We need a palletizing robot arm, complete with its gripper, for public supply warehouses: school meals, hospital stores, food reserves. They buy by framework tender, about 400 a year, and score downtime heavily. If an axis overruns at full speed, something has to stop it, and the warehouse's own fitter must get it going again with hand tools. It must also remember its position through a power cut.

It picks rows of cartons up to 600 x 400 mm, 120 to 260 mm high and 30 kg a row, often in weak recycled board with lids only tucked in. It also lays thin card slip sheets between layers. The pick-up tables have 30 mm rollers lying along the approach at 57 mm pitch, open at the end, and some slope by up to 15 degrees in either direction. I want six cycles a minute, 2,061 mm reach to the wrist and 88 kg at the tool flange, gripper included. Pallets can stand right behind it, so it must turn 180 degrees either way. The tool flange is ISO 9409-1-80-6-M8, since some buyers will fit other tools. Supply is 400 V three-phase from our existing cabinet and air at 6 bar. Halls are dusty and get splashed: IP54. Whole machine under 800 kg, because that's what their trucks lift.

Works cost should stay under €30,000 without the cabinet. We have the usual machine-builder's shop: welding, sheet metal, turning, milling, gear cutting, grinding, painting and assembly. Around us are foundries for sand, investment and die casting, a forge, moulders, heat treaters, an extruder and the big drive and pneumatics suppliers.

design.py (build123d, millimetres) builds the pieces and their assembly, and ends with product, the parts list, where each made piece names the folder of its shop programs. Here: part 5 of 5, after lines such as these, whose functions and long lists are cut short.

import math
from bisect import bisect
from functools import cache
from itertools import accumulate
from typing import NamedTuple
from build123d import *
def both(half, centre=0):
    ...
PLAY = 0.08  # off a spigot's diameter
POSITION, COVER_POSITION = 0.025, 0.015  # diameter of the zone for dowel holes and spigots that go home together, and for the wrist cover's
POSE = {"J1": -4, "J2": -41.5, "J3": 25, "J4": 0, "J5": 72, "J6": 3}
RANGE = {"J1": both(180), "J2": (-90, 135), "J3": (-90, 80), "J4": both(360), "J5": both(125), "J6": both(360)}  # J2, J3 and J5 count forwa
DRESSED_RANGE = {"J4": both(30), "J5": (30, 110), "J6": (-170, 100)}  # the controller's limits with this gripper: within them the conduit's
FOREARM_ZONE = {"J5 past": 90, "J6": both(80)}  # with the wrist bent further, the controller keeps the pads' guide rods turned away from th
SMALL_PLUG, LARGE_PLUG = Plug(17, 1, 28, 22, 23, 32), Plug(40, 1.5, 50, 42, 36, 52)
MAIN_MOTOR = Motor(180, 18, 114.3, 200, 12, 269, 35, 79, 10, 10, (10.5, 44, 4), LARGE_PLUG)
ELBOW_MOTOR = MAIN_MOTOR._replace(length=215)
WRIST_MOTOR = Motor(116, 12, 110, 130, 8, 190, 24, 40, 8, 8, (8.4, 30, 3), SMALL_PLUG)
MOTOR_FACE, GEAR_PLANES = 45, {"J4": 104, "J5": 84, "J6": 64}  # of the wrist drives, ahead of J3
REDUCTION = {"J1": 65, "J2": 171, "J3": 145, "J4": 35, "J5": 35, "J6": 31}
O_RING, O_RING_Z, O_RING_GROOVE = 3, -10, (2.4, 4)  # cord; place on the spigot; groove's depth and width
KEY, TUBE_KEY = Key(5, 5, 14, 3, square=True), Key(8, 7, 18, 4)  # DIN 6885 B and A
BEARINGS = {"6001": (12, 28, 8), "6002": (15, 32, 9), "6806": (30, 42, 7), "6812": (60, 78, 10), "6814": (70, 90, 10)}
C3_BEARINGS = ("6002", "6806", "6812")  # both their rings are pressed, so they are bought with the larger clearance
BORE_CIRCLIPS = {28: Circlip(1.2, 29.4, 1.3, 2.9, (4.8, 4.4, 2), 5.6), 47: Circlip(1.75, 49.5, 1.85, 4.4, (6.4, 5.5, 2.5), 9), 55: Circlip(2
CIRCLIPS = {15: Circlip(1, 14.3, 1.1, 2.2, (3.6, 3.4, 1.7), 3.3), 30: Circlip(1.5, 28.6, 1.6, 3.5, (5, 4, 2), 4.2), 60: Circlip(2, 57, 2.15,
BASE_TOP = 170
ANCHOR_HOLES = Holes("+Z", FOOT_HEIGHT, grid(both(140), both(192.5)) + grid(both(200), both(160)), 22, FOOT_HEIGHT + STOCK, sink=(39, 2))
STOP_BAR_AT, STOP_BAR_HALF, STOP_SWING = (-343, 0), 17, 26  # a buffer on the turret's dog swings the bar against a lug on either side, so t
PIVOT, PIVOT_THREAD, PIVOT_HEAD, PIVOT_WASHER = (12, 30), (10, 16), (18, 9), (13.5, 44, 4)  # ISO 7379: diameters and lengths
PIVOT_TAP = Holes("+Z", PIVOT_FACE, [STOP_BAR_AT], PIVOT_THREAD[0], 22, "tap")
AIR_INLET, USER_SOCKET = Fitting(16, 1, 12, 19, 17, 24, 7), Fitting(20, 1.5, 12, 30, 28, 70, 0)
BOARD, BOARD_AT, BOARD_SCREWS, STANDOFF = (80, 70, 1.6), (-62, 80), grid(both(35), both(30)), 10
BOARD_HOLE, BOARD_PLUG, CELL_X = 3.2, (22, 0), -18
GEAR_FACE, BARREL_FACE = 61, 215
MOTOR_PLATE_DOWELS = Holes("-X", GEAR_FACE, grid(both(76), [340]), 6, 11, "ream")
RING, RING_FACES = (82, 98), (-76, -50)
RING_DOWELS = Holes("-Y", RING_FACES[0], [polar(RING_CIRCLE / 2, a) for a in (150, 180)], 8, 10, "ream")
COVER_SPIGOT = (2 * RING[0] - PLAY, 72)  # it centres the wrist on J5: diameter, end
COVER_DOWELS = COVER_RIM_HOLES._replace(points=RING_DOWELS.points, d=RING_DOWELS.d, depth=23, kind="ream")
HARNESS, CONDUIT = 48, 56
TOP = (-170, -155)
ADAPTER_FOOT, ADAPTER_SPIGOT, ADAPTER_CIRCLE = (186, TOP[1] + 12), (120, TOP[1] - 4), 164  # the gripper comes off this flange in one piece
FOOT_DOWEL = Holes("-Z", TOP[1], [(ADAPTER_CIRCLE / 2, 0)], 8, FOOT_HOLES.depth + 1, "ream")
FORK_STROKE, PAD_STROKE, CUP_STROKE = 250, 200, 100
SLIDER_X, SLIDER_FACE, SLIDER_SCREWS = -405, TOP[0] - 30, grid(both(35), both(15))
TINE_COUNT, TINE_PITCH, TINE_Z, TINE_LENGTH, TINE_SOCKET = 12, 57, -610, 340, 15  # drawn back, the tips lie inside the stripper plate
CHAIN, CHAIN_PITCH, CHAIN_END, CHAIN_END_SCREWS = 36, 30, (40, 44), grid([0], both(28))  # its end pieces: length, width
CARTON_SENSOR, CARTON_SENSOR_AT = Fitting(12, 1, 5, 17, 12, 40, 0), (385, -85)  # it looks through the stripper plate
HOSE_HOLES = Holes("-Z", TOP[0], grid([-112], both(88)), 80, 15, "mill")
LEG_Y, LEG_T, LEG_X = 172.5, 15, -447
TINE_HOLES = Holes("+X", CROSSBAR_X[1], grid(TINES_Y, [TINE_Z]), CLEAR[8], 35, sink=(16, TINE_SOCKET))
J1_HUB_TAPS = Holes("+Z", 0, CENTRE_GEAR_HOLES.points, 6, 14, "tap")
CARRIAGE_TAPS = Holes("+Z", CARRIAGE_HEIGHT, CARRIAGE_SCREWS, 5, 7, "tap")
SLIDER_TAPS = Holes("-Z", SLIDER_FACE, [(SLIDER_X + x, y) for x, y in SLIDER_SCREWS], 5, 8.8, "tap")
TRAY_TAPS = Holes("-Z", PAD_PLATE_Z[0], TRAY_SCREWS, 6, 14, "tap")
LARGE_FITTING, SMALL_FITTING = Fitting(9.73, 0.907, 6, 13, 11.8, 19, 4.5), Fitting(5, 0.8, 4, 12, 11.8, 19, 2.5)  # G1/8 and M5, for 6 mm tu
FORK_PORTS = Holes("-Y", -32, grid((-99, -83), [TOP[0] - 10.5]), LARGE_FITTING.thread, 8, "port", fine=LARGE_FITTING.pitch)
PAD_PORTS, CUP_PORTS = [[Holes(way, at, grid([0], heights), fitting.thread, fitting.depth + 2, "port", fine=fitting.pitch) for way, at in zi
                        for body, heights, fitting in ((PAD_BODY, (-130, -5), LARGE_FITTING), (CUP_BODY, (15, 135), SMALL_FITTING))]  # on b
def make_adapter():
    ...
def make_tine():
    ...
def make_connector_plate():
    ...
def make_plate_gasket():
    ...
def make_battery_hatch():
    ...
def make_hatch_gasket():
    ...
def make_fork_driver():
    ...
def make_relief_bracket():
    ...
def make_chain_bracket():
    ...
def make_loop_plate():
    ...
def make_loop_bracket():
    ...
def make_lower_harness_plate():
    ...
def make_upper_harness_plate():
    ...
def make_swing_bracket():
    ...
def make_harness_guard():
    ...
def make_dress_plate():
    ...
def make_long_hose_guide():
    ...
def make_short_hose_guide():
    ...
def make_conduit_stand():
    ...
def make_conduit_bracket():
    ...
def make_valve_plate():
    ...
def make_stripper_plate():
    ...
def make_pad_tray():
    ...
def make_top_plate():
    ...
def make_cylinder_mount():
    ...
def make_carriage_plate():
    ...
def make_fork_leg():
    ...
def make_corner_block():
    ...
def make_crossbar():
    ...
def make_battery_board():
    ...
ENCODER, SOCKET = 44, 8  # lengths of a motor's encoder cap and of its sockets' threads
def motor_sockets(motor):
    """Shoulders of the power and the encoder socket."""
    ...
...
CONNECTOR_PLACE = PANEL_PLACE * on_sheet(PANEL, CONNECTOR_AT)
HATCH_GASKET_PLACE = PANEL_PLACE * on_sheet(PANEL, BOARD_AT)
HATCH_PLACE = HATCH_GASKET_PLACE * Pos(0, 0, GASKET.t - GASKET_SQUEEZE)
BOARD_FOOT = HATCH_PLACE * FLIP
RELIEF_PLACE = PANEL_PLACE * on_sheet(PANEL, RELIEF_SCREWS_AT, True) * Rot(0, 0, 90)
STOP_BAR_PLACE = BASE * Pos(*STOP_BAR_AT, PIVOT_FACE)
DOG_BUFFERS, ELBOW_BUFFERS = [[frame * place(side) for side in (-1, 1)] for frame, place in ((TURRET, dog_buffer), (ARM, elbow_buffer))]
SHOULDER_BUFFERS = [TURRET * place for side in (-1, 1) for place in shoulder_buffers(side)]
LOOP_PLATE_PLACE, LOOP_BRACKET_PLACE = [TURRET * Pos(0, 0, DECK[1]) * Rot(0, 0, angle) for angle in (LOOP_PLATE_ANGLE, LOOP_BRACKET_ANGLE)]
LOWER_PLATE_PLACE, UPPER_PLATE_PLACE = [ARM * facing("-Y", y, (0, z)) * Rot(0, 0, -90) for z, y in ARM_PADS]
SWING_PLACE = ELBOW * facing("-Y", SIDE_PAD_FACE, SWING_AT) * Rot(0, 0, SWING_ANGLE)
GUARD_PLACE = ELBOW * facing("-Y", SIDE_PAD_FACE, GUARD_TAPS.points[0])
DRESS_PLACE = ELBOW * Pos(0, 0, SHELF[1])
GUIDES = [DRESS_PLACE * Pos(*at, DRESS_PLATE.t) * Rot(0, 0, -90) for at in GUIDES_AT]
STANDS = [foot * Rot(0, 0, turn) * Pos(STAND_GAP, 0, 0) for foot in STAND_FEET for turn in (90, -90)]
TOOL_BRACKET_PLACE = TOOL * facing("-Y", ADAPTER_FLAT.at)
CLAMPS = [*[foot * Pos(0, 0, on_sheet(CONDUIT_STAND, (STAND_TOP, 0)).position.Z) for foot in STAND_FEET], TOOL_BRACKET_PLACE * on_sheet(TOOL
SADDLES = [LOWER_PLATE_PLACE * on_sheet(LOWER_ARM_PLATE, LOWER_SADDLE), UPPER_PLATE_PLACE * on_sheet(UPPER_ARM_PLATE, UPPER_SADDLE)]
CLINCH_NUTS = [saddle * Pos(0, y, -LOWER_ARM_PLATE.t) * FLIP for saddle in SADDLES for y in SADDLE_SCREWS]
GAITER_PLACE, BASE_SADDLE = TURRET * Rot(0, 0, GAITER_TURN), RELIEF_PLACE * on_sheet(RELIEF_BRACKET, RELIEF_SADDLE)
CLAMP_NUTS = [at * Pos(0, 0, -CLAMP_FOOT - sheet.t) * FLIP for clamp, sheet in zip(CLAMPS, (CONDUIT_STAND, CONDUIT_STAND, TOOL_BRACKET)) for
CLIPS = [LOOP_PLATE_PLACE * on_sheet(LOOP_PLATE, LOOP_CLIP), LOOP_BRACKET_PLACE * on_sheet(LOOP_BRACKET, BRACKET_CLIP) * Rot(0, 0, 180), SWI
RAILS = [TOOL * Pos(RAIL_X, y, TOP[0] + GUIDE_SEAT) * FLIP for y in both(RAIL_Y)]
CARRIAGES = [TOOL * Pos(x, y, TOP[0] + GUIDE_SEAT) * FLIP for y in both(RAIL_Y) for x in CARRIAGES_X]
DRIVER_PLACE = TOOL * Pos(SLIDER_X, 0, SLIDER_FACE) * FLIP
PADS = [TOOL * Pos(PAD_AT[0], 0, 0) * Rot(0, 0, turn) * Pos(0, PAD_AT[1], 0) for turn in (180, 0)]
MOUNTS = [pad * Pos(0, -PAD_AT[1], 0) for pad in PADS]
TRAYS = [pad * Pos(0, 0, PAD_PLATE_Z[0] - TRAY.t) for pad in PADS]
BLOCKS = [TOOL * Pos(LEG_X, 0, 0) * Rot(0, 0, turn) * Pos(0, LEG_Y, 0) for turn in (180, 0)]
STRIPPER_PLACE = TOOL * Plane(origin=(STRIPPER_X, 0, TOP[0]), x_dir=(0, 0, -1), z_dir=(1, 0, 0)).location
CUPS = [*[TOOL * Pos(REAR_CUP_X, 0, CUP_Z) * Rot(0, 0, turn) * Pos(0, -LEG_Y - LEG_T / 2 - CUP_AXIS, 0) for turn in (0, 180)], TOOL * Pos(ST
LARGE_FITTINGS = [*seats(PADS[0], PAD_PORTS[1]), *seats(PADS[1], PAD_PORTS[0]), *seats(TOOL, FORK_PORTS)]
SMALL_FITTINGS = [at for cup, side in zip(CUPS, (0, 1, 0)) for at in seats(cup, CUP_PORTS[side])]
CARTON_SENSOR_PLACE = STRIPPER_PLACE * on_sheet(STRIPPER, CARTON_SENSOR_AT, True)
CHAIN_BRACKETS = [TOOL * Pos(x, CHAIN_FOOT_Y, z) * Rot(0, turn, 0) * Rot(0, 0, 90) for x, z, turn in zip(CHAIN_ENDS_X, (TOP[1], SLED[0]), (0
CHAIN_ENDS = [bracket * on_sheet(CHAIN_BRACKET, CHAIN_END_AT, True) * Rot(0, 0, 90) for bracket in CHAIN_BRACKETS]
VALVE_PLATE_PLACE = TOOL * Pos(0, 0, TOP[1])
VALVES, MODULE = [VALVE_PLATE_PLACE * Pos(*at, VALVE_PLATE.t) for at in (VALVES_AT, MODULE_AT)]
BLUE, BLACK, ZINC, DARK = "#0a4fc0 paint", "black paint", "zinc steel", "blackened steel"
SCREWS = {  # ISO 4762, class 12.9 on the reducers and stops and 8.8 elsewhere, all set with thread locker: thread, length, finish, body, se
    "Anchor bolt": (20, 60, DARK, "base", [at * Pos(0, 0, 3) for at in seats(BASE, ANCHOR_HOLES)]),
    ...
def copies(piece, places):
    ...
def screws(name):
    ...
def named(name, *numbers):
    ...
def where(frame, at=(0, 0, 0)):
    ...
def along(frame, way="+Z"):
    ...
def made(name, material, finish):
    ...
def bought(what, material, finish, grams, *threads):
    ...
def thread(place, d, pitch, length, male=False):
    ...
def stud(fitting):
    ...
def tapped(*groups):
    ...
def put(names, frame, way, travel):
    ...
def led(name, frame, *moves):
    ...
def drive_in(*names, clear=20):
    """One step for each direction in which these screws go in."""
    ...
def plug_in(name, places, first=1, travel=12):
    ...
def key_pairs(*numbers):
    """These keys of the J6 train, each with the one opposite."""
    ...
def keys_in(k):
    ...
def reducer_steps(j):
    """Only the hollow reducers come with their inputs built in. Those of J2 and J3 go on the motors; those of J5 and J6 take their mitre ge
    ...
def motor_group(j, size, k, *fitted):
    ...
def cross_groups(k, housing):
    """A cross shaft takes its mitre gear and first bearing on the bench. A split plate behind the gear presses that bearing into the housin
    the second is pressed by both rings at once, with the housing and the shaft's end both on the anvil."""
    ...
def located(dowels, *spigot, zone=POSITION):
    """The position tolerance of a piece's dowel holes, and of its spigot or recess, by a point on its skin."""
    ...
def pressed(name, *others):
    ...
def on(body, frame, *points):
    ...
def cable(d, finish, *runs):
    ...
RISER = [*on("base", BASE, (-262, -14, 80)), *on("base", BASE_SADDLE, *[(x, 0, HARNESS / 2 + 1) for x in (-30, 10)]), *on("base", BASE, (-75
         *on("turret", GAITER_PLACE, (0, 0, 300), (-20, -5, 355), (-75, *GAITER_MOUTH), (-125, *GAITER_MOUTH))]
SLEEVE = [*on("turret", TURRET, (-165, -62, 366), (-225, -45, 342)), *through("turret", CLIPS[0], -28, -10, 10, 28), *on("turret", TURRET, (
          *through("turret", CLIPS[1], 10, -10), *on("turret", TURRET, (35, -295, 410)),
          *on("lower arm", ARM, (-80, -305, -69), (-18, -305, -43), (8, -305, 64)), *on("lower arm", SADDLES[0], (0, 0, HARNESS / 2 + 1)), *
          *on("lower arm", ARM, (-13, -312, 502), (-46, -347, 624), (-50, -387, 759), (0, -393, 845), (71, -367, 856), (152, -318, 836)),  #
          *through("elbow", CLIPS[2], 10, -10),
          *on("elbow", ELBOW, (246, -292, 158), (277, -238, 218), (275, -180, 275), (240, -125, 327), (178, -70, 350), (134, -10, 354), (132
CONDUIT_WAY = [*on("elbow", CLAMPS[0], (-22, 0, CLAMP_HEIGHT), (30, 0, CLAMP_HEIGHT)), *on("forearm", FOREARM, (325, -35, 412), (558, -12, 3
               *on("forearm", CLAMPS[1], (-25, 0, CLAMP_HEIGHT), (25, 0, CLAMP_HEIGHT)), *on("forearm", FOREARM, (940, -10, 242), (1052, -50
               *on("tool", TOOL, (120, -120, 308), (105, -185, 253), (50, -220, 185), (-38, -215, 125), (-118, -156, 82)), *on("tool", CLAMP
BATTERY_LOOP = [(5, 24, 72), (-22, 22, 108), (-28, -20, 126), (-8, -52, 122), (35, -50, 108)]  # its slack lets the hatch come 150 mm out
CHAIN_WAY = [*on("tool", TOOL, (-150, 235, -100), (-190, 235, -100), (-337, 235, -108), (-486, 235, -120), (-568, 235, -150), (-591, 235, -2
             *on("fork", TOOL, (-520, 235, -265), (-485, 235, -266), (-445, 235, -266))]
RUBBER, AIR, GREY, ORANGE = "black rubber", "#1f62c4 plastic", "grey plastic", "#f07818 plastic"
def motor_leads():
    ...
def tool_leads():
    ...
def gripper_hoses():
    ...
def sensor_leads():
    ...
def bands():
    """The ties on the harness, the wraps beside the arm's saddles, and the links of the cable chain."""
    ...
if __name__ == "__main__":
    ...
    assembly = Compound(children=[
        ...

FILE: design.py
        GASKET_PLACE * make_plate_gasket(),  # Plate gasket-1
        PANEL_PLACE * make_connector_plate(),  # Connector plate-1
        HATCH_GASKET_PLACE * make_hatch_gasket(),  # Hatch gasket-1
        HATCH_PLACE * make_battery_hatch(),  # Battery hatch-1
        CONNECTOR_PLACE * make_base_connector(),  # Base connector-1
        USER_SOCKET_PLACE * make_fitting(USER_SOCKET),  # User socket-1
        *copies(make_fitting(AIR_INLET), INLETS),  # Air inlet
        *copies(make_standoff(), [BOARD_FOOT * Pos(*at) for at in BOARD_SCREWS]),  # Standoff
        BOARD_FOOT * Pos(0, 0, STANDOFF) * make_battery_board(),  # Battery board-1
        RELIEF_PLACE * make_relief_bracket(),  # Relief bracket-1
        LOOP_PLATE_PLACE * make_loop_plate(),  # Loop plate-1
        LOOP_BRACKET_PLACE * make_loop_bracket(),  # Loop bracket-1
        LOWER_PLATE_PLACE * make_lower_harness_plate(),  # Lower harness plate-1
        UPPER_PLATE_PLACE * make_upper_harness_plate(),  # Upper harness plate-1
        SWING_PLACE * make_swing_bracket(),  # Swing bracket-1
        GUARD_PLACE * make_harness_guard(),  # Harness guard-1
        *copies(make_saddle(), [*SADDLES, BASE_SADDLE]),  # Harness saddle
        *copies(make_clinch_nut(), CLINCH_NUTS),  # Clinch nut
        *copies(make_p_clip(), CLIPS),  # Harness clip
        DRESS_PLACE * make_dress_plate(),  # Dress plate-1
        GUIDES[0] * make_long_hose_guide(),  # Long hose guide-1
        GUIDES[1] * make_short_hose_guide(),  # Short hose guide-1
        *copies(make_conduit_stand(), STANDS),  # Conduit stand
        *copies(make_conduit_clamp(), CLAMPS[::2]),  # Conduit clamp
        CLAMPS[1] * make_conduit_clamp(flare=5),  # Conduit guide-1
        *copies(make_lock_nut(), CLAMP_NUTS),  # Clamp nut
        TOOL_BRACKET_PLACE * make_conduit_bracket(),  # Conduit bracket-1
        TOOL * make_adapter(),  # Adapter-1
        TOOL * make_top_plate(),  # Top plate-1
        *copies(make_rail(), RAILS),  # Rail
        *copies(make_rail_carriage(), CARRIAGES),  # Rail carriage
        TOOL * make_fork_cylinder(),  # Fork cylinder-1
        TOOL * make_fork_slider(),  # Fork slider-1
        DRIVER_PLACE * make_fork_driver(),  # Fork driver-1
        TOOL * make_carriage_plate(),  # Carriage plate-1
        *copies(make_corner_block(), BLOCKS),  # Corner block
        *copies(make_fork_leg(), [TOOL * Pos(0, y, 0) for y in both(LEG_Y)]),  # Fork leg
        TOOL * make_crossbar(),  # Crossbar-1
        *copies(make_tine(), seats(TOOL, TINE_HOLES)),  # Tine
        STRIPPER_PLACE * make_stripper_plate(),  # Stripper plate-1
        *copies(make_cylinder_mount(), MOUNTS),  # Cylinder mount
        *copies(make_pad_cylinder(), PADS),  # Pad cylinder
        *copies(make_pad_rods(), PADS),  # Pad rods
        *copies(make_pad_tray(), TRAYS),  # Pad tray
        *copies(make_foam_pad(), TRAYS),  # Foam pad
        *copies(make_cup_cylinder(), CUPS),  # Cup cylinder
        *copies(make_cup_rod(), CUPS),  # Cup rod
        *copies(make_suction_cup(), CUPS),  # Suction cup
        *copies(make_fitting(LARGE_FITTING), LARGE_FITTINGS),  # Large hose fitting
        *copies(make_fitting(SMALL_FITTING), SMALL_FITTINGS),  # Small hose fitting
        *copies(make_grommet(), [TOOL * Pos(*at, TOP[1]) for at in HOSE_HOLES.points]),  # Grommet
        VALVE_PLATE_PLACE * make_valve_plate(),  # Valve plate-1
        VALVES * make_valve_terminal(),  # Valve terminal-1
        MODULE * make_input_module(),  # Input module-1
        CARTON_SENSOR_PLACE * make_fitting(CARTON_SENSOR),  # Carton sensor-1
        *copies(make_chain_bracket(), CHAIN_BRACKETS),  # Chain bracket
        *copies(make_chain_end(), CHAIN_ENDS),  # Chain end
        *copies(make_ring(21, 37, 3), seats(BASE, ANCHOR_HOLES)),  # Anchor washer
        *screws("Anchor bolt"),  # Anchor bolt
        *screws("Earth screw"),  # Earth screw
        *screws("Relief screw"),  # Relief screw
        *screws("Base clip screw"),  # Base clip screw
        *screws("J1 pinion screw"),  # J1 pinion screw
        *screws("J2 pinion screw"),  # J2 pinion screw
        *screws("J3 pinion screw"),  # J3 pinion screw
        *screws("J4 pinion screw"),  # J4 pinion screw
        *screws("J5 pinion screw"),  # J5 pinion screw
        *screws("J6 pinion screw"),  # J6 pinion screw
        *screws("J1 case screw"),  # J1 case screw
        *screws("Connector plate screw"),  # Connector plate screw
        *screws("Connector screw"),  # Connector screw
        *screws("Hatch screw"),  # Hatch screw
        *screws("Board screw"),  # Board screw
        *screws("Centre gear screw"),  # Centre gear screw
        *screws("Turret screw"),  # Turret screw
        *screws("J1 motor screw"),  # J1 motor screw
        *screws("J2 motor screw"),  # J2 motor screw
        *screws("J2 case screw"),  # J2 case screw
        *screws("Buffer screw"),  # Buffer screw
        *screws("Dog screw"),  # Dog screw
        *screws("Dog buffer screw"),  # Dog buffer screw
        *screws("Stop block screw"),  # Stop block screw
        *screws("Loop screw"),  # Loop screw
        *screws("Loop clip screw"),  # Loop clip screw
        *screws("Shoulder screw"),  # Shoulder screw
        *screws("Elbow screw"),  # Elbow screw
        *screws("Elbow buffer screw"),  # Elbow buffer screw
        *screws("Harness plate screw"),  # Harness plate screw
        *screws("Saddle screw"),  # Saddle screw
        *screws("J3 case screw"),  # J3 case screw
        *screws("J3 motor screw"),  # J3 motor screw
        *screws("J4 case screw"),  # J4 case screw
        *screws("Motor plate screw"),  # Motor plate screw
        *screws("Sunk plate screw"),  # Sunk plate screw
        *screws("Wrist motor screw"),  # Wrist motor screw
        *screws("Bracket screw"),  # Bracket screw
        *screws("Swing clip screw"),  # Swing clip screw
        *screws("Dress plate screw"),  # Dress plate screw
        *screws("Guide screw"),  # Guide screw
        *screws("Rear stand screw"),  # Rear stand screw
        *screws("Rear clamp screw"),  # Rear clamp screw
        *screws("Forearm screw"),  # Forearm screw
        *screws("J5 case screw"),  # J5 case screw
        *screws("Trunnion screw"),  # Trunnion screw
        *screws("Twist shaft screw"),  # Twist shaft screw
        *screws("Stand screw"),  # Stand screw
        *screws("Front clamp screw"),  # Front clamp screw
        *screws("Cover rim screw"),  # Cover rim screw
        *screws("Cover hub screw"),  # Cover hub screw
        *screws("Cheek screw"),  # Cheek screw
        *screws("J6 case screw"),  # J6 case screw
        *screws("Flange screw"),  # Flange screw
        *screws("Adapter screw"),  # Adapter screw
        *screws("Top plate screw"),  # Top plate screw
        *screws("Mount screw"),  # Mount screw
        *screws("Pad cylinder screw"),  # Pad cylinder screw
        *screws("Rail screw"),  # Rail screw
        *screws("Fork cylinder screw"),  # Fork cylinder screw
        *screws("Stripper screw"),  # Stripper screw
        *screws("Valve plate screw"),  # Valve plate screw
        *screws("Valve screw"),  # Valve screw
        *screws("Module screw"),  # Module screw
        *screws("Conduit bracket screw"),  # Conduit bracket screw
        *screws("Tool clamp screw"),  # Tool clamp screw
        *screws("Front cup screw"),  # Front cup screw
        *screws("Standing chain screw"),  # Standing chain screw
        *screws("Moving chain screw"),  # Moving chain screw
        *screws("Carriage screw"),  # Carriage screw
        *screws("Driver screw"),  # Driver screw
        *screws("Block screw"),  # Block screw
        *screws("Leg screw"),  # Leg screw
        *screws("Crossbar screw"),  # Crossbar screw
        *screws("Tine screw"),  # Tine screw
        *screws("Rear cup screw"),  # Rear cup screw
        *screws("Right tray screw"),  # Right tray screw
        *screws("Left tray screw"),  # Left tray screw
    ])

    pieces = {}
    for names, material, finish in (
        (["Base", "Turret", "Lower arm"], "ductile iron", BLUE), (["Elbow housing", "Forearm", "Wrist body"], "aluminium A356", BLUE),
        (["Motor plate", "Wrist cover", "Cheek cover", "Nose housing"], "aluminium 6061-T6", BLUE),
        (["Centre gear", "J1 pinion", "Roll gear", "Bend gear", "Twist gear", "Roll pinion", "Bend pinion", "Twist pinion", "Cheek gear"], "case-hardening steel 16MnCr5", "ground steel"),
        (["Tool flange", "Trunnion", "Bend tube", "Bearing spacer", "Gear spacer", "Bend spacer", "Roll spacer", "Cable tube"], "steel C45", "steel"), (["Cross shaft"], "steel C45", "ground steel"),
        (["Twist shaft"], "bearing steel 100Cr6", "ground steel"), (["Stop block", "Stop dog"], "steel C45", DARK), (["Stop bar"], "steel C45", ZINC),
        (["Connector plate", "Battery hatch", "Fork driver", "Relief bracket", "Valve plate", "Chain bracket"], "mild steel S235", ZINC),
        (["Bed plate", "Loop plate", "Loop bracket", "Lower harness plate", "Upper harness plate", "Swing bracket", "Harness guard", "Dress plate", "Long hose guide", "Short hose guide", "Conduit stand", "Conduit bracket"], "mild steel S235", BLACK),
        (["Adapter"], "aluminium A356", "aluminium"), (["Top plate", "Carriage plate", "Corner block", "Fork leg", "Crossbar", "Cylinder mount"], "aluminium 6061-T6", "aluminium"),
        (["Stripper plate", "Pad tray"], "aluminium 5052-H32", "aluminium"), (["Tine"], "stainless steel 304", "stainless steel"), (["Battery board"], "FR4", "green plastic"),
        (["Plate gasket", "Hatch gasket"], "rubber NBR", RUBBER), (["Stop buffer"], "PA6", "black plastic"),
    ):
        for name in names:
            pieces |= made(name, material, finish)
    for name, (d, length, finish, _, _) in SCREWS.items():
        pieces[name] = {"bought": f"ISO4762 M{d}x{length}", "finish": finish}
    for j, rating, tilt, grams in (("J1", "hollow, 2900 N m", 8800, (24000, 28000, 3500)), ("J2", "5100 N m", 11000, (20000, 35000, 1100)), ("J3", "2300 N m", 4000, (9000, 16000, 1100)),
                                   ("J4", "hollow, 490 N m", 2450, (5500, 8000, 1500)), ("J5", "490 N m", 1660, (2700, 3300, 350)), ("J6", "245 N m", 780, (1200, 1500, 100))):
        what = f"cycloidal reducer {REDUCTION[j]}:1 with main bearings and output seal, {rating}, tilting moment {tilt} N m and {2 * tilt} for a moment"
        pieces[f"{j} reducer case"] = bought(what, "steel", BLUE, grams[0])
        pieces[f"{j} reducer carrier"] = bought(what, "steel", "ground steel", grams[1], *tapped(CARRIER_HOLES[j]))
        pieces[f"{j} reducer input"] = bought(what, "steel", "ground steel", grams[2], *(tapped(J1_HUB_TAPS) if j == "J1" else []))
        pieces[f"{j} O-ring"] = bought(f"O-ring {round(2 * o_ring_seat(REDUCERS[j])[0] - O_RING)} x {O_RING}", "rubber NBR", "black rubber", round(REDUCERS[j].spigot[0] / 36))
    for size, rating, grams in (("Main", "5.5 kW 35 N m", (20000, 7000)), ("Elbow", "2.9 kW 18.6 N m", (14500, 5000)), ("Wrist", "1.5 kW 7.2 N m", (5000, 1700))):
        what = f"AC servo motor 400 V {rating}, to 4000 rpm, with 24 V brake, absolute encoder, shaft seal and thermal protector"
        motor = {"Main": MAIN_MOTOR, "Elbow": ELBOW_MOTOR, "Wrist": WRIST_MOTOR}[size]
        pieces[f"{size} motor"] = bought(what, "aluminium", BLACK, grams[0], *[thread(at, plug.thread, plug.pitch, SOCKET, True) for at, plug in zip(motor_sockets(motor), (motor.plug, SMALL_PLUG))])
        pieces[f"{size} rotor"] = bought(what, "steel", "ground steel", grams[1], *tapped(shaft_tap(motor)))
    for d, clip in CIRCLIPS.items():
        pieces[f"Circlip {d}"] = bought(f"shaft circlip DIN 471 {d} x {clip.t}, groove {clip.groove} x {clip.slot}", "spring steel", DARK, round(d * d / 290, 1)) | {"flexible": True}
    for name, d, grams in (("Nose bearing circlip", 28, 1.8), ("Bore circlip", 47, 6.1), ("Nose housing circlip", 55, 8.3)):
        clip = BORE_CIRCLIPS[d]
        pieces[name] = bought(f"bore circlip DIN 472 {d} x {clip.t}, groove {clip.groove} x {clip.slot}", "spring steel", DARK, grams) | {"flexible": True}
    for size, grams in (("6001", 21), ("6002", 30), ("6806", 24), ("6812", 104), ("6814", 134)):
        what = "deep groove ball bearing {} 2RS{}, {} x {} x {}".format(size, " C3" if size in C3_BEARINGS else "", *BEARINGS[size])
        pieces[f"Bearing {size} inner"], pieces[f"Bearing {size} outer"] = [bought(what, "bearing steel", "ground steel", round(grams * share)) for share in (0.3, 0.7)]
    rail, fork_cylinder = "profile rail and carriage 20, standard, 440 long, 17.8 kN", "flat rodless air cylinder 32 x 250 with reed switches, 483 N at 6 bar"
    pad_cylinder, cup_cylinder = "guided air cylinder 40 x 200 with reed switches, 754 N at 6 bar", "free-mount air cylinder 20 x 100 with reed switches, 188 N at 6 bar"
    plug = bought("screw plug DIN908 M10x1, steel, hexagon socket 5", "steel", ZINC, 7, thread(ORIGIN, 10, 1, -8, True))
    diamond_pin = bought("diamond dowel pin, hardened and ground, shank 12 p6 x 20, head 11.9 x 20", "steel", "ground steel", 28)
    pieces |= {
        "Large motor plug": bought("angled servo plug M40, keyed, 630 V 70 A", "zinc", BLACK, 380, thread(ORIGIN, *LARGE_PLUG[:2], SOCKET)),
        "Motor plug": bought("angled servo plug M17, keyed, 630 V 20 A", "zinc", BLACK, 90, thread(ORIGIN, *SMALL_PLUG[:2], SOCKET)),
        "Tube snap ring": bought("snap ring SB 42 for bores, groove 43.2 x 1.6", "spring steel", DARK, 3.3) | {"flexible": True},
        "Cheek snap ring": bought("snap ring SW 70 for shafts, groove 68.2 x 1.6", "spring steel", DARK, 7.2) | {"flexible": True},
        "Clinch nut": {"bought": "CLINCH M5", "finish": ZINC},
        "Grommet": bought("rubber sleeve grommet for an 80 mm hole", "rubber", RUBBER, 14),
        "Large hose fitting": bought("straight push-in fitting G1/8 for 6 mm tube", "brass", "nickel", 12, stud(LARGE_FITTING)),
        "Small hose fitting": bought("straight push-in fitting M5 for 6 mm tube", "brass", "nickel", 8, stud(SMALL_FITTING)),
        "Large mitre gear": bought("hardened and ground mitre gear, module 2.5, 24 teeth, ground bore 30 P6", "steel", "ground steel", 300),
        "Small mitre gear": bought("hardened and ground mitre gear, module 2, 20 teeth, ground bore 15", "steel", "ground steel", 60),
        "Key": bought("parallel key DIN6885 B 5 x 5 x 14, steel 42CrMo4, quenched and tempered", "steel", "steel", 2.7),
        "Tube key": bought("parallel key DIN6885 A 8 x 7 x 18, steel C45", "steel", "steel", 7),
        "Nose shim": bought("pack of shim rings DIN 988, 12 x 18 x 2", "steel", "steel", 2),
        "Nose washer": bought("large washer ISO 7093, 5.3 x 15 x 1.2", "steel", DARK, 1.5),
        "Stop bar washer": bought("large washer DIN 440, 13.5 x 44 x 4", "steel", ZINC, 43),
        "Stop bar screw": bought("shoulder screw ISO 7379, 12 x 30, M10", "steel", ZINC, 51, thread(ORIGIN, PIVOT_THREAD[0], PIVOT_TAP.pitch, -PIVOT_THREAD[1], True)),
        "Support ring": bought("pack of shim rings DIN 988, 15 x 21 x 3", "steel", "steel", 4),
        "Large end washer": bought("shaft end washer 10.5 x 44 x 4", "steel", DARK, 45),
        "End washer": bought("shaft end washer 8.4 x 30 x 3", "steel", DARK, 15),
        "Mitre shim": bought("pack of shim rings, 30 x 35 x 3", "steel", "steel", 4),
        "Earth lug": bought("cable lug for M8, 10 mm2", "copper", ZINC, 1.3),
        "Clamp nut": {"bought": "ISO7040 M8", "finish": ZINC},
        "Base dowel": {"bought": "ISO2338 12x40"},
        "Diamond pin": diamond_pin,
        "Needle bearing": bought("drawn cup needle bearing HK1512, 15 x 21 x 12", "bearing steel", "steel", 11),
        "Tube seal": bought("rotary shaft seal 80 x 100 x 10, type A, nbr", "rubber", "black rubber", 45),
        "Cheek seal": bought("rotary shaft seal 70 x 95 x 10, type A, nbr", "rubber", "black rubber", 48),
        "Input seal": bought("rotary shaft seal 50 x 72 x 8, type A, fkm", "rubber FKM", "brown rubber", 32),  # its lip runs at 10.5 m/s
        "End cap": bought("rubber-covered sealing end cap 32 x 7", "rubber NBR", BLUE, 6),
        "Grease plug": plug,
        "Zero hole plug": plug,
        "Anchor washer": {"bought": "ISO7089 M20", "finish": DARK},
        "Plate dowel": {"bought": "ISO2338 6x16"},
        "Flange dowel": {"bought": "ISO2338 8x16"},
        "Cover dowel": {"bought": "ISO2338 8x16"},
        "Turret dowel": diamond_pin,
        "Gaiter": bought("cable gaiter with draw cord, 80 neck", "fabric", "#9a968e fabric", 60),
        "Base connector": bought("power inlet, heavy-duty modular connector 24 B with hood and cable gland, 500 V 70 A", "aluminium", "grey paint", 800),
        "User socket": bought("circular connector, 19 pins, M20 panel thread, with plug, 60 V 3 A", "zinc", BLACK, 120, stud(USER_SOCKET)),
        "Air inlet": bought("push-in bulkhead fitting M16 x 1 for 8 mm tube", "brass", "nickel", 40, stud(AIR_INLET)),
        "Standoff": bought("hexagon standoff M3 x 10, male-female, brass", "brass", "brass", 2, thread(ORIGIN, 3, 0.5, -4, True), thread(Pos(0, 0, STANDOFF), 3, 0.5, -7)),
        "Harness saddle": bought("cable clamp, saddle type 50, two holes", "steel", ZINC, 40),
        "Harness clip": bought("cable clamp, P-type 50, coated", "steel", BLACK, 45),
        "Conduit clamp": bought("system clamp for corrugated conduit 56", "PA6", "black plastic", 190),
        "Conduit guide": bought("system holder with sliding sleeve for corrugated conduit 56", "PA6", "black plastic", 180),
        "Chain end": bought("end piece for a cable chain 36", "PA6", "black plastic", 35),
        "Carton sensor": bought("diffuse photoelectric sensor M12 x 1, 24 V", "brass", "nickel", 30, stud(CARTON_SENSOR)),
        "Rail": bought(rail, "bearing steel", "ground steel", 970),
        "Rail carriage": bought(rail, "bearing steel", "ground steel", 300, *tapped(CARRIAGE_TAPS)),
        "Fork cylinder": bought(fork_cylinder, "aluminium", "anodised aluminium", 1100, *tapped(FORK_PORTS)),
        "Fork slider": bought(fork_cylinder, "aluminium", "anodised aluminium", 350, *tapped(SLIDER_TAPS)),
        "Pad cylinder": bought(pad_cylinder, "aluminium", "anodised aluminium", 3200, *tapped(*PAD_PORTS)),
        "Pad rods": bought(pad_cylinder, "steel", "chrome", 1900, *tapped(TRAY_TAPS)),
        "Cup cylinder": bought(cup_cylinder, "aluminium", "anodised aluminium", 400, *tapped(*CUP_PORTS)),
        "Cup rod": bought(cup_cylinder, "stainless steel", "chrome", 70, thread(Pos(0, 0, -4), 6, 1, -8, True)),
        "Suction cup": bought("bellows vacuum cup 38 on an M6 holder with side inlet, 38 N", "rubber NBR", "black rubber", 25, thread(Pos(0, 0, -4), 6, 1, -10)),
        "Foam pad": bought("convoluted polyurethane foam 296 x 336 x 36", "foam", "dark grey plastic", 110),
        "Valve terminal": bought("valve terminal, seven 5/2 valves with throttles, a pressure regulator and switch, and an ejector with a vacuum switch, 24 V 10 W", "aluminium", "light grey plastic", 1500),
        "Input module": bought("fieldbus input module, nine M12 ports, two inputs a port, 24 V", "PBT-GF30", "light grey plastic", 300),
    }

    bodies = {
        "base": ["Base-1"],
        "stop bar": ["Stop bar-1"],
        "turret": ["Turret-1", "J1 reducer carrier-1", "J2 reducer case-1", "J2 O-ring-1", "Input seal-1", "Cable tube-1", "Gaiter-1", "Loop plate-1", "Loop bracket-1",
                   "Turret dowel-1", "Stop dog-1", "Stop block-1", *named("Stop buffer", *range(1, 7)),
                   *named("Main motor", 1, 2), *named("Large motor plug", 1, 2), *named("Motor plug", 1, 2), *named("Grease plug", 1, 3, 4), *named("Harness clip", 1, 2)],
        "lower arm": ["Lower arm-1", "J2 reducer carrier-1", "J3 reducer carrier-1", *named("Grease plug", 5, 17), "Lower harness plate-1", "Upper harness plate-1", *named("Harness saddle", 1, 2), *named("Clinch nut", 1, 2, 3, 4),
                      *named("Stop buffer", 7, 8)],
        "elbow": ["Elbow housing-1", "Motor plate-1", "J3 reducer case-1", "J3 O-ring-1", "J4 reducer case-1", "J4 O-ring-1", "Input seal-2", "Elbow motor-1", *named("Wrist motor", 1, 2, 3),
                  "Large motor plug-3", *named("Motor plug", *range(3, 10)), "Bearing 6812 outer-1", "Bearing 6002 outer-1", *named("Plate dowel", 1, 2), *named("Grease plug", 6, 7, 8, 13, 14), "Swing bracket-1", "Harness guard-1",
                  "Harness clip-3", "Dress plate-1", "Long hose guide-1", "Short hose guide-1", *named("Conduit stand", 1, 2), "Conduit clamp-1", *named("Clamp nut", 1, 2)],
        "forearm": ["Forearm-1", "J4 reducer carrier-1", "J5 reducer case-1", "J5 O-ring-1", "Trunnion-1", "Bearing 6814 inner-1", "Bearing 6806 outer-2", *named("Bearing 6002 outer", 2, 3), "End cap-1",
                    "Nose housing-1", "Bearing 6001 outer-1", "Nose bearing circlip-1", "Nose housing circlip-1", "Tube snap ring-1", "Cheek snap ring-1", "Grease plug-15",
                    *named("Conduit stand", 3, 4), "Conduit guide-1", *named("Clamp nut", 3, 4)],
        "wrist": ["Wrist body-1", "Wrist cover-1", "Cheek cover-1", "J5 reducer carrier-1", "J6 reducer case-1", "J6 O-ring-1", "Bearing 6814 outer-1", *named("Bearing 6002 outer", 4, 5),
                  "Bearing spacer-1", "Bore circlip-1", "Cheek seal-1", *named("Cover dowel", 1, 2), *named("Grease plug", 9, 10, 11, 12, 16)],
        "tool": ["Tool flange-1", "J6 reducer carrier-1", *named("Flange dowel", 1, 2), "Adapter-1", "Top plate-1", *named("Rail", 1, 2), "Fork cylinder-1", "Stripper plate-1", *named("Cylinder mount", 1, 2),
                 *named("Pad cylinder", 1, 2), "Cup cylinder-3", "Valve plate-1", "Valve terminal-1", "Input module-1", "Conduit bracket-1", "Conduit clamp-2", *named("Clamp nut", 5, 6),
                 *named("Large hose fitting", *range(1, 7)), *named("Small hose fitting", 5, 6), *named("Grommet", 1, 2), "Carton sensor-1", "Chain bracket-1", "Chain end-1"],
        "fork": ["Carriage plate-1", "Fork slider-1", "Fork driver-1", *named("Rail carriage", 1, 2, 3, 4), *named("Corner block", 1, 2), *named("Fork leg", 1, 2), "Crossbar-1",
                 *named("Tine", *range(1, TINE_COUNT + 1)), *named("Cup cylinder", 1, 2), *named("Small hose fitting", 1, 2, 3, 4), "Chain bracket-2", "Chain end-2"],
        **{f"{side} pad": [f"Pad rods-{k}", f"Pad tray-{k}", f"Foam pad-{k}"] for k, side in enumerate(("right", "left"), 1)},
        **{f"{side} cup": [f"Cup rod-{k}", f"Suction cup-{k}"] for k, side in enumerate(("right", "left", "front"), 1)},
    }

    rotors = {  # what each turns on, its axis, its copies
        "J1 input": ("turret", CENTRE_GEAR_PLACE, ["J1 reducer input-1", "Centre gear-1"]),
        "J1 rotor": ("turret", J1_ROTOR, ["Main rotor-1", "J1 pinion-1", "Large end washer-1"]),
        "J2 rotor": ("turret", MOTOR_AT["J2"] * FLIP, ["Main rotor-2", "J2 reducer input-1"]),
        "J3 rotor": ("elbow", MOTOR_AT["J3"], ["Elbow rotor-1", "J3 reducer input-1"]),
        "J4 input": ("elbow", SHAFTS, ["J4 reducer input-1", "Roll gear-1", "Bearing 6812 inner-1", "Bearing 6806 outer-1", "Key-1", "Roll spacer-1", "Circlip 60-1"]),
        "J4 rotor": ("elbow", J4_ROTOR, ["Wrist rotor-1", "Roll pinion-1", "End washer-1"]),
        "J5 input": ("forearm", J5_INPUT * FLIP, ["J5 reducer input-1", "Large mitre gear-2", "Mitre shim-2", "Tube key-3"]),
        "bend tube": ("forearm", SHAFTS, ["Bend tube-1", "Large mitre gear-1", *named("Bearing 6806 inner", 1, 2), "Needle bearing-1", *named("Tube key", 1, 2),
                                          "Bend spacer-1", *named("Mitre shim", 1, 3), "Circlip 30-1"]),
        "J5 rotor": ("elbow", J5_ROTOR, ["Wrist rotor-2", "Bend pinion-1", "End washer-2"]),
        "J6 input": ("wrist", J6_INPUT, ["J6 reducer input-1", "Small mitre gear-4", "Support ring-6", *key_pairs(8), "Circlip 15-9"]),
        "second cross shaft": ("wrist", SECOND_CROSS, ["Cross shaft-2", "Small mitre gear-3", "Cheek gear-2", *named("Bearing 6002 inner", 4, 5), *key_pairs(6, 7), *named("Support ring", 4, 5), "Gear spacer-1", *named("Circlip 15", 7, 8)]),
        "first cross shaft": ("forearm", FIRST_CROSS, ["Cross shaft-1", "Small mitre gear-2", *named("Bearing 6002 inner", 2, 3), *key_pairs(4, 5), *named("Support ring", 2, 3), *named("Circlip 15", 5, 6)]),
        "bend gear": ("elbow", SHAFTS, ["Bend gear-1"]),
        "cheek gear": ("wrist", FIRST_CROSS, ["Cheek gear-1"]),
        "twist gear": ("elbow", SHAFTS, ["Twist gear-1"]),
        "twist shaft": ("forearm", SHAFTS, ["Twist shaft-1", "Small mitre gear-1", "Bearing 6002 inner-1", "Bearing 6001 inner-1", *key_pairs(2, 3), "Support ring-1", *named("Circlip 15", 1, 2, 3, 4),
                                            "Nose shim-1", "Nose washer-1"]),
        "J6 rotor": ("elbow", J6_ROTOR, ["Wrist rotor-3", "Twist pinion-1", "End washer-3"]),
    }
    joins = [join for _, _, (shaft, *rest) in rotors.values() for join in pressed(shaft, *[c for c in rest if ("gear" in c or "bearing" in c.lower()) and c not in ("Centre gear-1", "Bearing 6001 inner-1", "Bearing 6806 outer-1")])]
    bodies |= {name: list(members) for name, (_, _, members) in rotors.items()}
    for name, (_, _, _, body, _) in SCREWS.items():
        bodies[body] += named(name)

    product = {
        "name": "Six-axis palletizing robot with fork gripper",
        "yearly": 400,
        "pieces": pieces,
        "bodies": bodies,
        "tolerances": {
            "Elbow housing": located(MOTOR_PLATE_DOWELS), "Motor plate": located(MOTOR_PLATE_DOWELS._replace(way="+X")),
            "Wrist body": located(RING_DOWELS, (-RING[0], RING_FACES[0] + 2, 0), zone=COVER_POSITION),
            "Wrist cover": located(COVER_DOWELS, (-COVER_SPIGOT[0] / 2, 0, COVER_SPIGOT[1] + 2), zone=COVER_POSITION),
            "Adapter": located(FOOT_DOWEL, ((ADAPTER_SPIGOT[0] - PLAY) / 2, 0, TOP[1] - 2)), "Top plate": located(FOOT_DOWEL._replace(way="+Z"), (ADAPTER_SPIGOT[0] / 2, 0, TOP[1] - 2)),
        },
        # The machined faces that close a grease room (covers, motor flanges, carriers, trunnion) are bedded in flange sealant, which is not drawn
        "joins": [
            *joins, *pressed("Bed plate-1", "Base dowel-1", "Diamond pin-1"), *pressed("Base-1", "Tube seal-1"), *pressed("Turret-1", "Cable tube-1", "Input seal-1"), ["Gaiter-1", "Cable tube-1", "tie"],
            *pressed("Elbow housing-1", "Input seal-2", "Bearing 6812 outer-1", *named("Plate dowel", 1, 2)), *pressed("J1 reducer carrier-1", "Turret dowel-1"),
            *pressed("Forearm-1", "Bearing 6806 outer-2", "Nose housing-1"), *pressed("Nose housing-1", "Bearing 6001 outer-1", "End cap-1"),
            *pressed("Bearing spacer-1", *named("Bearing 6002 outer", 4, 5)), *pressed("Trunnion-1", "Bearing 6814 inner-1", *named("Bearing 6002 outer", 2, 3)),
            *pressed("Wrist body-1", "Cheek seal-1", "Bearing spacer-1", *named("Cover dowel", 1, 2)), *pressed("Adapter-1", "Flange dowel-1"),
            *pressed("Lower harness plate-1", *named("Clinch nut", 1, 2)), *pressed("Upper harness plate-1", *named("Clinch nut", 3, 4)), *pressed("Top plate-1", "Flange dowel-2", *named("Grommet", 1, 2)),
            *[[f"Foam pad-{k}", f"Pad tray-{k}", "glue"] for k in (1, 2)],
        ],
        # A wrist axis is run with the other axes braked. The ranges are the bare arm's; with the conduit and this gripper the controller holds the wrist to DRESSED_RANGE and FOREARM_ZONE.
        # The conduit slides through its guide on the forearm, so that J4, J5 and J6 all draw on the loop over the wrist
        "joints": [
            *[{"name": j, "type": "hinge", "on": parent, "moves": child, "at": where(frame, at), "axis": along(frame, way), "range": [end - POSE[j] for end in RANGE[j]],
               "after": {other: 0 for other in POSE if other != j and j in GEAR_PLANES}} for j, parent, child, frame, way, at in (
                ("J1", "base", "turret", TURRET, "+Z", (0, 0, BASE_TOP)), ("J2", "turret", "lower arm", ARM, "+Y", (0, 0, 0)), ("J3", "lower arm", "elbow", ELBOW, "+Y", (0, 0, 0)),
                ("J4", "elbow", "forearm", FOREARM, "+X", (BARREL_FACE, 0, 0)), ("J5", "forearm", "wrist", WRIST, "+Y", (0, 0, 0)), ("J6", "wrist", "tool", FLANGE, "+Z", (0, 0, 0)))],
            *[{"name": name, "type": "slide", "on": parent, "moves": name, "at": where(frame), "axis": along(TOOL, way), "range": [0, stroke]} for name, parent, frame, way, stroke in (
                ("fork", "tool", TOOL * Pos(SLIDER_X, 0, TOP[0] - 10), "+X", FORK_STROKE), ("right pad", "tool", PADS[0], "-Z", PAD_STROKE), ("left pad", "tool", PADS[1], "-Z", PAD_STROKE),
                ("right cup", "fork", CUPS[0], "-Z", CUP_STROKE), ("left cup", "fork", CUPS[1], "-Z", CUP_STROKE), ("front cup", "tool", CUPS[2], "-Z", CUP_STROKE))],
            *[{"name": name, "type": "hinge", "on": parent, "moves": name, "at": where(place), "axis": along(place)} for name, (parent, place, _) in rotors.items()],
            {"name": "stop bar", "type": "hinge", "on": "base", "moves": "stop bar", "at": where(STOP_BAR_PLACE), "axis": along(STOP_BAR_PLACE), "range": list(both(STOP_SWING)), "holds_by": "load"},
        ],
        "followers": [{"joint": "stop bar", "between": ["Stop bar-1", *named("Stop buffer", 1, 2)], "pushed": True}],
        "stops": [{"joint": "stop bar", "at": end, "between": ["Stop bar-1", "Base-1"]} for end in both(STOP_SWING)],
        "couples": [
            *[{"follows": follower, "drive": j, "ratio": REDUCTION[j] - (j == "J1"), "between": [f"{j} reducer input-1", f"{j} reducer carrier-1"], "unit": True} for j, follower in (
                ("J1", "J1 input"), ("J2", "J2 rotor"), ("J3", "J3 rotor"), ("J4", "J4 input"), ("J5", "J5 input"), ("J6", "J6 input"))],
            *[{"follows": follower, "drive": driver, "ratio": ratio, "between": pair} for follower, driver, ratio, *pair in (
                ("J1 rotor", "J1 input", J1_STAGE, "J1 pinion-1", "Centre gear-1"), ("J4 rotor", "J4 input", J4_STAGE, "Roll pinion-1", "Roll gear-1"),
                ("bend tube", "J5 input", -1, "Large mitre gear-1", "Large mitre gear-2"), ("J5 rotor", "bend gear", J5_STAGE, "Bend pinion-1", "Bend gear-1"),
                ("second cross shaft", "J6 input", -1, "Small mitre gear-3", "Small mitre gear-4"), ("cheek gear", "second cross shaft", -1, "Cheek gear-1", "Cheek gear-2"),
                ("twist shaft", "first cross shaft", 1, "Small mitre gear-1", "Small mitre gear-2"), ("J6 rotor", "twist gear", J6_STAGE, "Twist pinion-1", "Twist gear-1"))],
        ],
        "drives": [
            *[{"joint": j, "by": [f"{size} motor-{k}", f"{size} rotor-{k}"], "rated": rated, "peak": peak, "speed": speed, "brake": True, **more} for j, size, k, rated, peak, speed, more in (
                ("J1", "Main", 1, 2900, 7300, 120, {}), ("J2", "Main", 2, 5050, 12600, 140, {}), ("J3", "Elbow", 1, 2280, 5700, 160, {}),  # J1's motor could turn it faster, but its buffer couldn't stop it
                ("J4", "Wrist", 1, 490, 1220, 230, {}), ("J5", "Wrist", 2, 490, 1220, 230, {"with": "J4"}), ("J6", "Wrist", 3, 245, 610, 350, {"with": "J5"}))],
            {"joint": "fork", "by": ["Fork cylinder-1", "Fork slider-1"], "rated": 430, "peak": 483, "speed": 500},
            *[{"joint": f"{side} pad", "by": [f"Pad cylinder-{k}", f"Pad rods-{k}"], "rated": 630, "peak": 754, "speed": 400} for k, side in enumerate(("right", "left"), 1)],  # at 6 bar; for cartons the regulator is set to 2 bar, 250 N
            *[{"joint": f"{side} cup", "by": [f"Cup cylinder-{k}", f"Cup rod-{k}"], "rated": 155, "peak": 188, "speed": 300} for k, side in enumerate(("right", "left", "front"), 1)],
        ],
        "tools": [{"on": "Tool flange-1", "at": where(FLANGE), "payload_kg": 88, "controller_limits": DRESSED_RANGE, "interference_zone": FOREARM_ZONE}],  # within 408 N m and 30 kg m2 about J5: the laden gripper leans 55 degrees at most
        # Supply, all from the cabinet, which holds the fuses and breakers; its stop circuit cuts the drives and the brakes' 24 V; each power lead has an earth core:
        #   400 V three-phase, one servo amplifier a motor: J1, J2 21 A on 6 mm2; J3 12 A on 2.5 mm2; J4, J5, J6 5 A on 1 mm2; for a second 53, 30 and 13 A
        #   24 V, 6 A: six brakes, two cores in each motor's power lead
        #   5 V, 1.5 A: six encoders, by their own leads; 3.6 V from the battery board while the cabinet is off
        #   24 V, 2 A and fieldbus from the user socket: valve terminal with its pressure and vacuum switch, input module, twelve reed switches and the carton sensor
        #   air, 6 bar, from the two inlets
        "cables": [
            cable(HARNESS, "#aaa69c fabric", RISER[-2:], SLEEVE), cable(CONDUIT, "black plastic", CONDUIT_WAY), cable(CHAIN, "black plastic", CHAIN_WAY),
            *motor_leads(), *tool_leads(), *gripper_hoses(), *sensor_leads(),
            cable(6, GREY, on("base", BOARD_FOOT, (*BOARD_PLUG, STANDOFF + BOARD[2]), (*BOARD_PLUG, 40), *BATTERY_LOOP), on("base", CONNECTOR_PLACE, (-24, 36, -75), (-10, 30, -42), (-10, 30, -12))),
            cable(7, "#b9c23a plastic", on("base", BASE, (-185, -203, 34), (-215, -212, 44), (-290, -190, 70), (-380, -165, 100), (-411, -140, 107), (-392, -124, 107))), *bands(),
        ],
        "order": [
            {"put": ["Bed plate-1"]}, put(["Base dowel-1", "Diamond pin-1"], BASE, "+Z", 30),
            put("Base-1", BASE, "+Z", 40),
            put([*named("Anchor washer", *range(1, 9)), "Earth lug-1"], BASE, "+Z", 20), *drive_in("Anchor bolt", "Earth screw"), put("Tube seal-1", BASE, "+Z", 100),
            {"group": "J1 unit", "steps": [*reducer_steps("J1"), put("Centre gear-1", BASE, "+Z", 40), *drive_in("Centre gear screw"), put("Turret dowel-1", BASE, "+Z", 40)]},
            put("@J1 unit", BASE, "+Z", 150), *drive_in("J1 case screw"), *[put(name, BASE, "+Z", 50) for name in ("Stop bar-1", "Stop bar washer-1", "Stop bar screw-1", "Zero hole plug-1")],
            {"group": "turret", "steps": [{"put": ["Turret-1"]}, put(["Cable tube-1", "Stop dog-1"], BASE, "-Z", 120), *drive_in("Dog screw"), *plug_in("Stop buffer", DOG_BUFFERS), *drive_in("Dog buffer screw")]},
            put("@turret", BASE, "+Z", 250), *drive_in("Turret screw"), *plug_in("Grease plug", GREASE_PLUGS[:2]), put("Gaiter-1", BASE, "+Z", 19),
            put(["Stop block-1", "Loop plate-1", "Loop bracket-1"], BASE, "+Z", 50), *drive_in("Stop block screw", "Loop screw"), *plug_in("Stop buffer", SHOULDER_BUFFERS, 3), *drive_in("Buffer screw"),
            put("Harness clip-1", CLIPS[0], "+Z", 20), put("Harness clip-2", CLIPS[1], "+Z", 20), *drive_in("Loop clip screw"),
            {"group": "J2 unit", "steps": reducer_steps("J2")}, put("@J2 unit", TURRET, "-Y", 150), *drive_in("J2 case screw"),
            put(["Input seal-1", *named("Grease plug", 3, 4)], TURRET, "+Y", 40), motor_group("J2", "Main", 2, "J2 reducer input-1"), put("@J2 motor", TURRET, "+Y", 300), *drive_in("J2 motor screw"),
            motor_group("J1", "Main", 1, "J1 pinion-1", "Large end washer-1"), put("@J1 motor", BASE, "+Z", 500), *drive_in("J1 motor screw"),
            put("Lower arm-1", ARM, "-Y", 100), *drive_in("Shoulder screw"), *plug_in("Stop buffer", ELBOW_BUFFERS, 7), *drive_in("Elbow buffer screw"),
            {"group": "J3 unit", "steps": reducer_steps("J3")}, motor_group("J3", "Elbow", 1, "J3 reducer input-1"),
            {"group": "elbow", "steps": [{"put": ["Elbow housing-1"]}, put("@J3 unit", ELBOW, "-Y", 150), *drive_in("J3 case screw"), put(["Input seal-2", "Grease plug-6"], ELBOW, "+Y", 40),
                                         put("@J3 motor", ELBOW, "+Y", 300), *drive_in("J3 motor screw"), put(named("Plate dowel", 1, 2), ELBOW, "-X", 20)]},
            put("@elbow", ELBOW, "+Y", 100), *drive_in("Elbow screw"), put(named("Grease plug", 5, 17), ARM, "-Y", 20),
            {"group": "tube", "steps": [{"put": ["Bend tube-1"]}, put("Needle bearing-1", SHAFTS, "+Z", 20),
                                        put(["Bearing 6806 inner-1", "Bearing 6806 outer-1"], SHAFTS, "-Z", 40), put("Bend spacer-1", SHAFTS, "-Z", 30), put("Tube key-1", SHAFTS, "+X", 10)]},
            {"group": "shaft", "steps": [{"put": ["Twist shaft-1"]}, put("Circlip 15-3", SHAFTS, "+Z", 80), *keys_in(3),
                                         *[put(name, SHAFTS, "+Z", 80) for name in ("Small mitre gear-1", "Circlip 15-4", "Nose shim-1")]]},
            {"group": "nose", "steps": [{"put": ["Nose housing-1"]}, put(["Bearing 6001 inner-1", "Bearing 6001 outer-1"], SHAFTS, "+Z", 30), put("Nose bearing circlip-1", SHAFTS, "+Z", 30)]},
            {"group": "J4 unit", "steps": [*reducer_steps("J4"), put(["Bearing 6812 inner-1", "Bearing 6812 outer-1"], SHAFTS, "-Z", 40), put("Roll spacer-1", SHAFTS, "-Z", 40), put("Key-1", SHAFTS, "+X", 10)]},
            {"group": "forearm", "steps": [{"put": ["Forearm-1"]}, put(["Bearing 6806 inner-2", "Bearing 6806 outer-2"], SHAFTS, "+Z", 160), put("Tube snap ring-1", SHAFTS, "+Z", 160),
                                           put("@tube", SHAFTS, "-Z", 750), *[put(name, SHAFTS, "+Z", 160) for name in named("Mitre shim", 3, 1)], led("Tube key-2", SHAFTS, (5, 0, 0), (0, 0, 160)),
                                           led("Large mitre gear-1", FOREARM, (37, 0, 0), (0, -100, 0)),
                                           put("@shaft", SHAFTS, "+Z", 1080), *[put(name, SHAFTS, "+Z", 60) for name in ("@nose", "Nose housing circlip-1", "Nose washer-1")], *drive_in("Twist shaft screw"),
                                           put("Circlip 15-2", SHAFTS, "-Z", 35), *keys_in(2), put("@J4 unit", SHAFTS, "-Z", 260), *drive_in("Forearm screw")]},
            put("@forearm", SHAFTS, "+Z", 200), *drive_in("J4 case screw"),
            *[put(name, ELBOW, "-X", 80) for name in (
                "Roll gear-1", "Circlip 60-1", "Bend gear-1", "Circlip 30-1", "Twist gear-1", "Support ring-1", ["Bearing 6002 inner-1", "Bearing 6002 outer-1"], "Circlip 15-1")],
            put("End cap-1", SHAFTS, "+Z", 50),  # until now the press has borne on the twist shaft's front end
            put("Motor plate-1", ELBOW, "-X", 200), *drive_in("Motor plate screw", "Sunk plate screw"), put(named("Grease plug", 7, 8), ELBOW, "-X", 20),
            *[step for k, (j, gear) in enumerate(zip(GEAR_PLANES, ("Roll", "Bend", "Twist")), 1) for step in (
                motor_group(j, "Wrist", k, f"{gear} pinion-1", f"End washer-{k}"), put(f"@{j} motor", ELBOW, "-X", 250))],
            *drive_in("Wrist motor screw"),
            *[step for k, housing in enumerate(("Trunnion-1", "Bearing spacer-1"), 1) for step in cross_groups(k, housing)],
            {"group": "J6 input", "steps": [{"put": ["J6 reducer input-1"]}, put("Support ring-6", WRIST, "-X", 25), *keys_in(8), *[put(name, WRIST, "-X", 25) for name in ("Small mitre gear-4", "Circlip 15-9")]]},
            {"group": "J6 unit", "steps": [*reducer_steps("J6"), put("@J6 input", WRIST, "-X", 40)]},
            {"group": "wrist", "steps": [{"put": ["Wrist body-1"]}, put("@cross drive 2", WRIST, "+Y", 90), put("Bore circlip-1", WRIST, "+Y", 50), put("Cheek seal-1", WRIST, "-Y", 140), put(named("Cover dowel", 1, 2), WRIST, "-Y", 20),
                                         put("@J6 unit", WRIST, "+X", 70), *drive_in("J6 case screw"), put("Tool flange-1", WRIST, "+X", 20), *drive_in("Flange screw")]},
            put("Grease plug-15", FOREARM, "+Z", 20), put("@wrist", WRIST, "+X", 220), put("@cross drive 1", WRIST, "+Y", 90), *drive_in("Trunnion screw"),
            *[put(name, WRIST, "+Y", 40) for name in ("Cheek gear-1", "Cheek gear-2", named("Circlip 15", 6, 8), "Cheek cover-1", named("Grease plug", 10, 11))], *drive_in("Cheek screw"),
            {"group": "J5 input", "steps": [{"put": ["J5 reducer input-1"]}, put("Mitre shim-2", WRIST, "+Y", 45), led("Tube key-3", J5_INPUT, (5, 0, 0), (0, 0, -30)), put("Large mitre gear-2", WRIST, "+Y", 45)]},
            {"group": "J5 unit", "steps": [*reducer_steps("J5"), put("@J5 input", WRIST, "+Y", 60)]},
            put("@J5 unit", WRIST, "-Y", 80), *drive_in("J5 case screw"), put("Wrist cover-1", WRIST, "-Y", 40), *drive_in("Cover rim screw", "Cover hub screw"),
            *[put(f"Grease plug-{k}", GREASE_PLUGS[k - 1], "+Z", 20) for k in (9, 12, 13, 14, 16)],
            *plug_in("Motor plug", SMALL_PLUGS), *plug_in("Large motor plug", LARGE_PLUGS),
            {"group": "connector plate", "steps": [{"put": ["Connector plate-1"]}, put(["Base connector-1", "User socket-1", *named("Air inlet", 1, 2)], BASE, "-X", 25), *drive_in("Connector screw"),
                                                   put("Relief bracket-1", BASE, "+X", 20), *drive_in("Relief screw"), put("Harness saddle-3", BASE, "+Z", 60), *drive_in("Base clip screw")]},
            put("Plate gasket-1", BASE, "-X", 20), put("@connector plate", BASE, "-X", 240), *drive_in("Connector plate screw"),
            {"group": "hatch", "steps": [{"put": ["Battery hatch-1"]}, put(named("Standoff", 1, 2, 3, 4), BASE, "+X", 15), put("Battery board-1", BASE, "+X", 15), *drive_in("Board screw")]},
            put("Hatch gasket-1", BASE, "-X", 20), put("@hatch", BASE, "-X", 60), *drive_in("Hatch screw"),
            *[step for plate, *nuts in (("Lower harness plate", 1, 2), ("Upper harness plate", 3, 4)) for step in (
                {"group": plate.lower(), "steps": [{"put": named(plate, 1)}, put(named("Clinch nut", *nuts), ARM, "+Y", 40)]}, put(f"@{plate.lower()}", ARM, "-Y", 40))],
            put(["Swing bracket-1", "Harness guard-1"], ARM, "-Y", 40), *drive_in("Harness plate screw", "Bracket screw"),
            put(named("Harness saddle", 1, 2), ARM, "-Y", 60), put("Harness clip-3", CLIPS[2], "+Z", 20), *drive_in("Saddle screw", "Swing clip screw"),
            {"group": "dress plate", "steps": [{"put": ["Dress plate-1"]}, put(["Long hose guide-1", "Short hose guide-1"], ELBOW, "+Z", 30), *drive_in("Guide screw")]},
            put("@dress plate", ELBOW, "+Z", 30), *drive_in("Dress plate screw"), put(named("Conduit stand", 1, 2, 3, 4), ELBOW, "+Z", 30), *drive_in("Rear stand screw", "Stand screw"),
            put(["Conduit clamp-1", "Conduit guide-1"], ELBOW, "+Z", 30), *drive_in("Rear clamp screw", "Front clamp screw"),
            *[led(nut, ELBOW, (0, 0, -20), (80, 0, 0)) for nut in named("Clamp nut", 1, 2, 3, 4)],
            {"group": "adapter", "steps": [{"put": ["Adapter-1"]}, put("Flange dowel-1", TOOL, "+Z", 20)]}, put("@adapter", TOOL, "-Z", 30), *drive_in("Adapter screw"),
            put("Conduit bracket-1", TOOL, "-Y", 60), *drive_in("Conduit bracket screw"), put("Conduit clamp-2", TOOL, "-Y", 30), *drive_in("Tool clamp screw"), put(named("Clamp nut", 5, 6), TOOL, "+Y", 20),
            {"group": "fork", "steps": [{"put": ["Crossbar-1"]}, put(named("Tine", *range(1, TINE_COUNT + 1)), TOOL, "+X", 30), *drive_in("Tine screw")]},
            {"group": "stripper", "steps": [{"put": ["Stripper plate-1"]}, put(["Cup cylinder-3", "Cup rod-3"], TOOL, "-X", 40), *drive_in("Front cup screw"), put("Carton sensor-1", TOOL, "-X", 20)]},
            *[{"group": f"pad {k}", "steps": [{"put": [f"Pad cylinder-{k}", f"Pad rods-{k}"]}, put(f"Pad tray-{k}", TOOL, "-Z", 40), *drive_in(f"{side} tray screw"), put(f"Foam pad-{k}", TOOL, "-Z", 20)]}
              for k, side in enumerate(("Right", "Left"), 1)],
            {"group": "gripper", "steps": [
                {"put": ["Top plate-1"]}, put([*named("Cylinder mount", 1, 2), *named("Grommet", 1, 2), "Valve plate-1", "Flange dowel-2"], TOOL, "+Z", 30), *drive_in("Mount screw", "Valve plate screw"),
                put(["Valve terminal-1", "Input module-1"], TOOL, "+Z", 30), *drive_in("Valve screw", "Module screw"),
                put(named("Rail", 1, 2), TOOL, "-Z", 30), *drive_in("Rail screw"), put(named("Rail carriage", 2, 4), TOOL, "-X", 200), put(named("Rail carriage", 1, 3), TOOL, "-X", 120),
                put(["Fork cylinder-1", "Fork slider-1"], TOOL, "-Z", 40), *drive_in("Fork cylinder screw"), put(named("Large hose fitting", 5, 6), TOOL, "-Y", 30),
                put("Fork driver-1", TOOL, "-Z", 30), *drive_in("Driver screw"), put("Carriage plate-1", TOOL, "-Z", 30), *drive_in("Carriage screw"), put(named("Corner block", 1, 2), TOOL, "-Z", 30), *drive_in("Block screw"),
                put(named("Fork leg", 1, 2), TOOL, "-Z", 80), *drive_in("Leg screw"),
                put(named("Chain bracket", 1, 2), TOOL, "+Y", 40), *plug_in("Chain end", CHAIN_ENDS), *drive_in("Standing chain screw", "Moving chain screw"),
                put("@stripper", TOOL, "-Z", 60), *drive_in("Stripper screw"), put("@fork", TOOL, "-X", 60), *drive_in("Crossbar screw"),
                *[put([f"Cup cylinder-{k}", f"Cup rod-{k}"], cup, "-Y", 30) for k, cup in enumerate(CUPS[:2], 1)], *drive_in("Rear cup screw"), put(named("Suction cup", 1, 2, 3), TOOL, "-Z", 90),
                *[put(f"@pad {k}", pad, "+Y", 350) for k, pad in enumerate(PADS, 1)],
                *drive_in("Pad cylinder screw"), *plug_in("Large hose fitting", LARGE_FITTINGS[:4]), *plug_in("Small hose fitting", SMALL_FITTINGS)]},
            put("@gripper", TOOL, "-Z", 300), *[led(screw, TOOL, (0, 0, 45), (250, 0, 0)) for screw in named("Top plate screw", 1, 2, 5, 6)],
            led("Top plate screw-3", TOOL, (0, 0, 45), (0, -350, 0)), *[led(screw, TOOL, (0, 0, 45), (-30, 0, 0), (0, 420, 0)) for screw in named("Top plate screw", 4, 7, 8)],
        ],
        # Three gears mesh in one link while their shafts' far ends mesh in the next, so that J4 winds J5 and J6, and J5 winds J6.
        "loops": [{"between": pair, "at": where(key, (0, 0, seat)), "axis": along(key, "+X")} for key, seat, *pair in (
            (TUBE_KEYS[0], TUBE_KEY.seat, "bend gear", "bend tube"), (KEYS[3], KEY.seat, "first cross shaft", "cheek gear"), (KEYS[1], KEY.seat, "twist gear", "twist shaft"))],
        "show": [
            {"move": {"J1": -30, "J2": 58, "J3": -25, "J4": 0, "J5": 1.5, "J6": -3}, "seconds": 1.3},
            {"move": {"fork": FORK_STROKE}, "seconds": 0.6},
            {"move": {"right pad": 120, "left pad": 120}, "seconds": 0.4},
            {"move": {"J1": 35, "J2": 35, "J3": -28, "J4": 12, "J5": 18, "J6": 40}, "seconds": 1},
            {"move": {"J1": 95, "J2": 72, "J3": -33, "J4": 0, "J5": -4.5, "J6": 88}, "seconds": 1.1},
            {"move": {"right pad": 0, "left pad": 0}, "seconds": 0.4},
            {"move": {"fork": 0}, "seconds": 0.6},
            {"move": {"right cup": CUP_STROKE, "left cup": CUP_STROKE, "front cup": CUP_STROKE}, "seconds": 0.4},
            {"move": {"J1": 0, "J2": 0, "J3": 0, "J4": 0, "J5": 0, "J6": 0, "right cup": 0, "left cup": 0, "front cup": 0}, "seconds": 1.4},
        ],
        "carries": [{"on": named("Tine", *range(1, TINE_COUNT + 1)), "newtons": 370}],  # cartons: the 88 kg payload less the gripper is 335 N, and a tenth is added
        "stands": False,
        "mounted": ["Bed plate-1"],
        "spec": {"grams": 678000, "volts": 400, "ip": 54,
                 "flows": [{"of": "air", "bar": 6, "in": where(inlet, (0, 0, 22)), "out": where(inlet, (0, 0, -10)), "bore": 6} for inlet in INLETS]},
    }
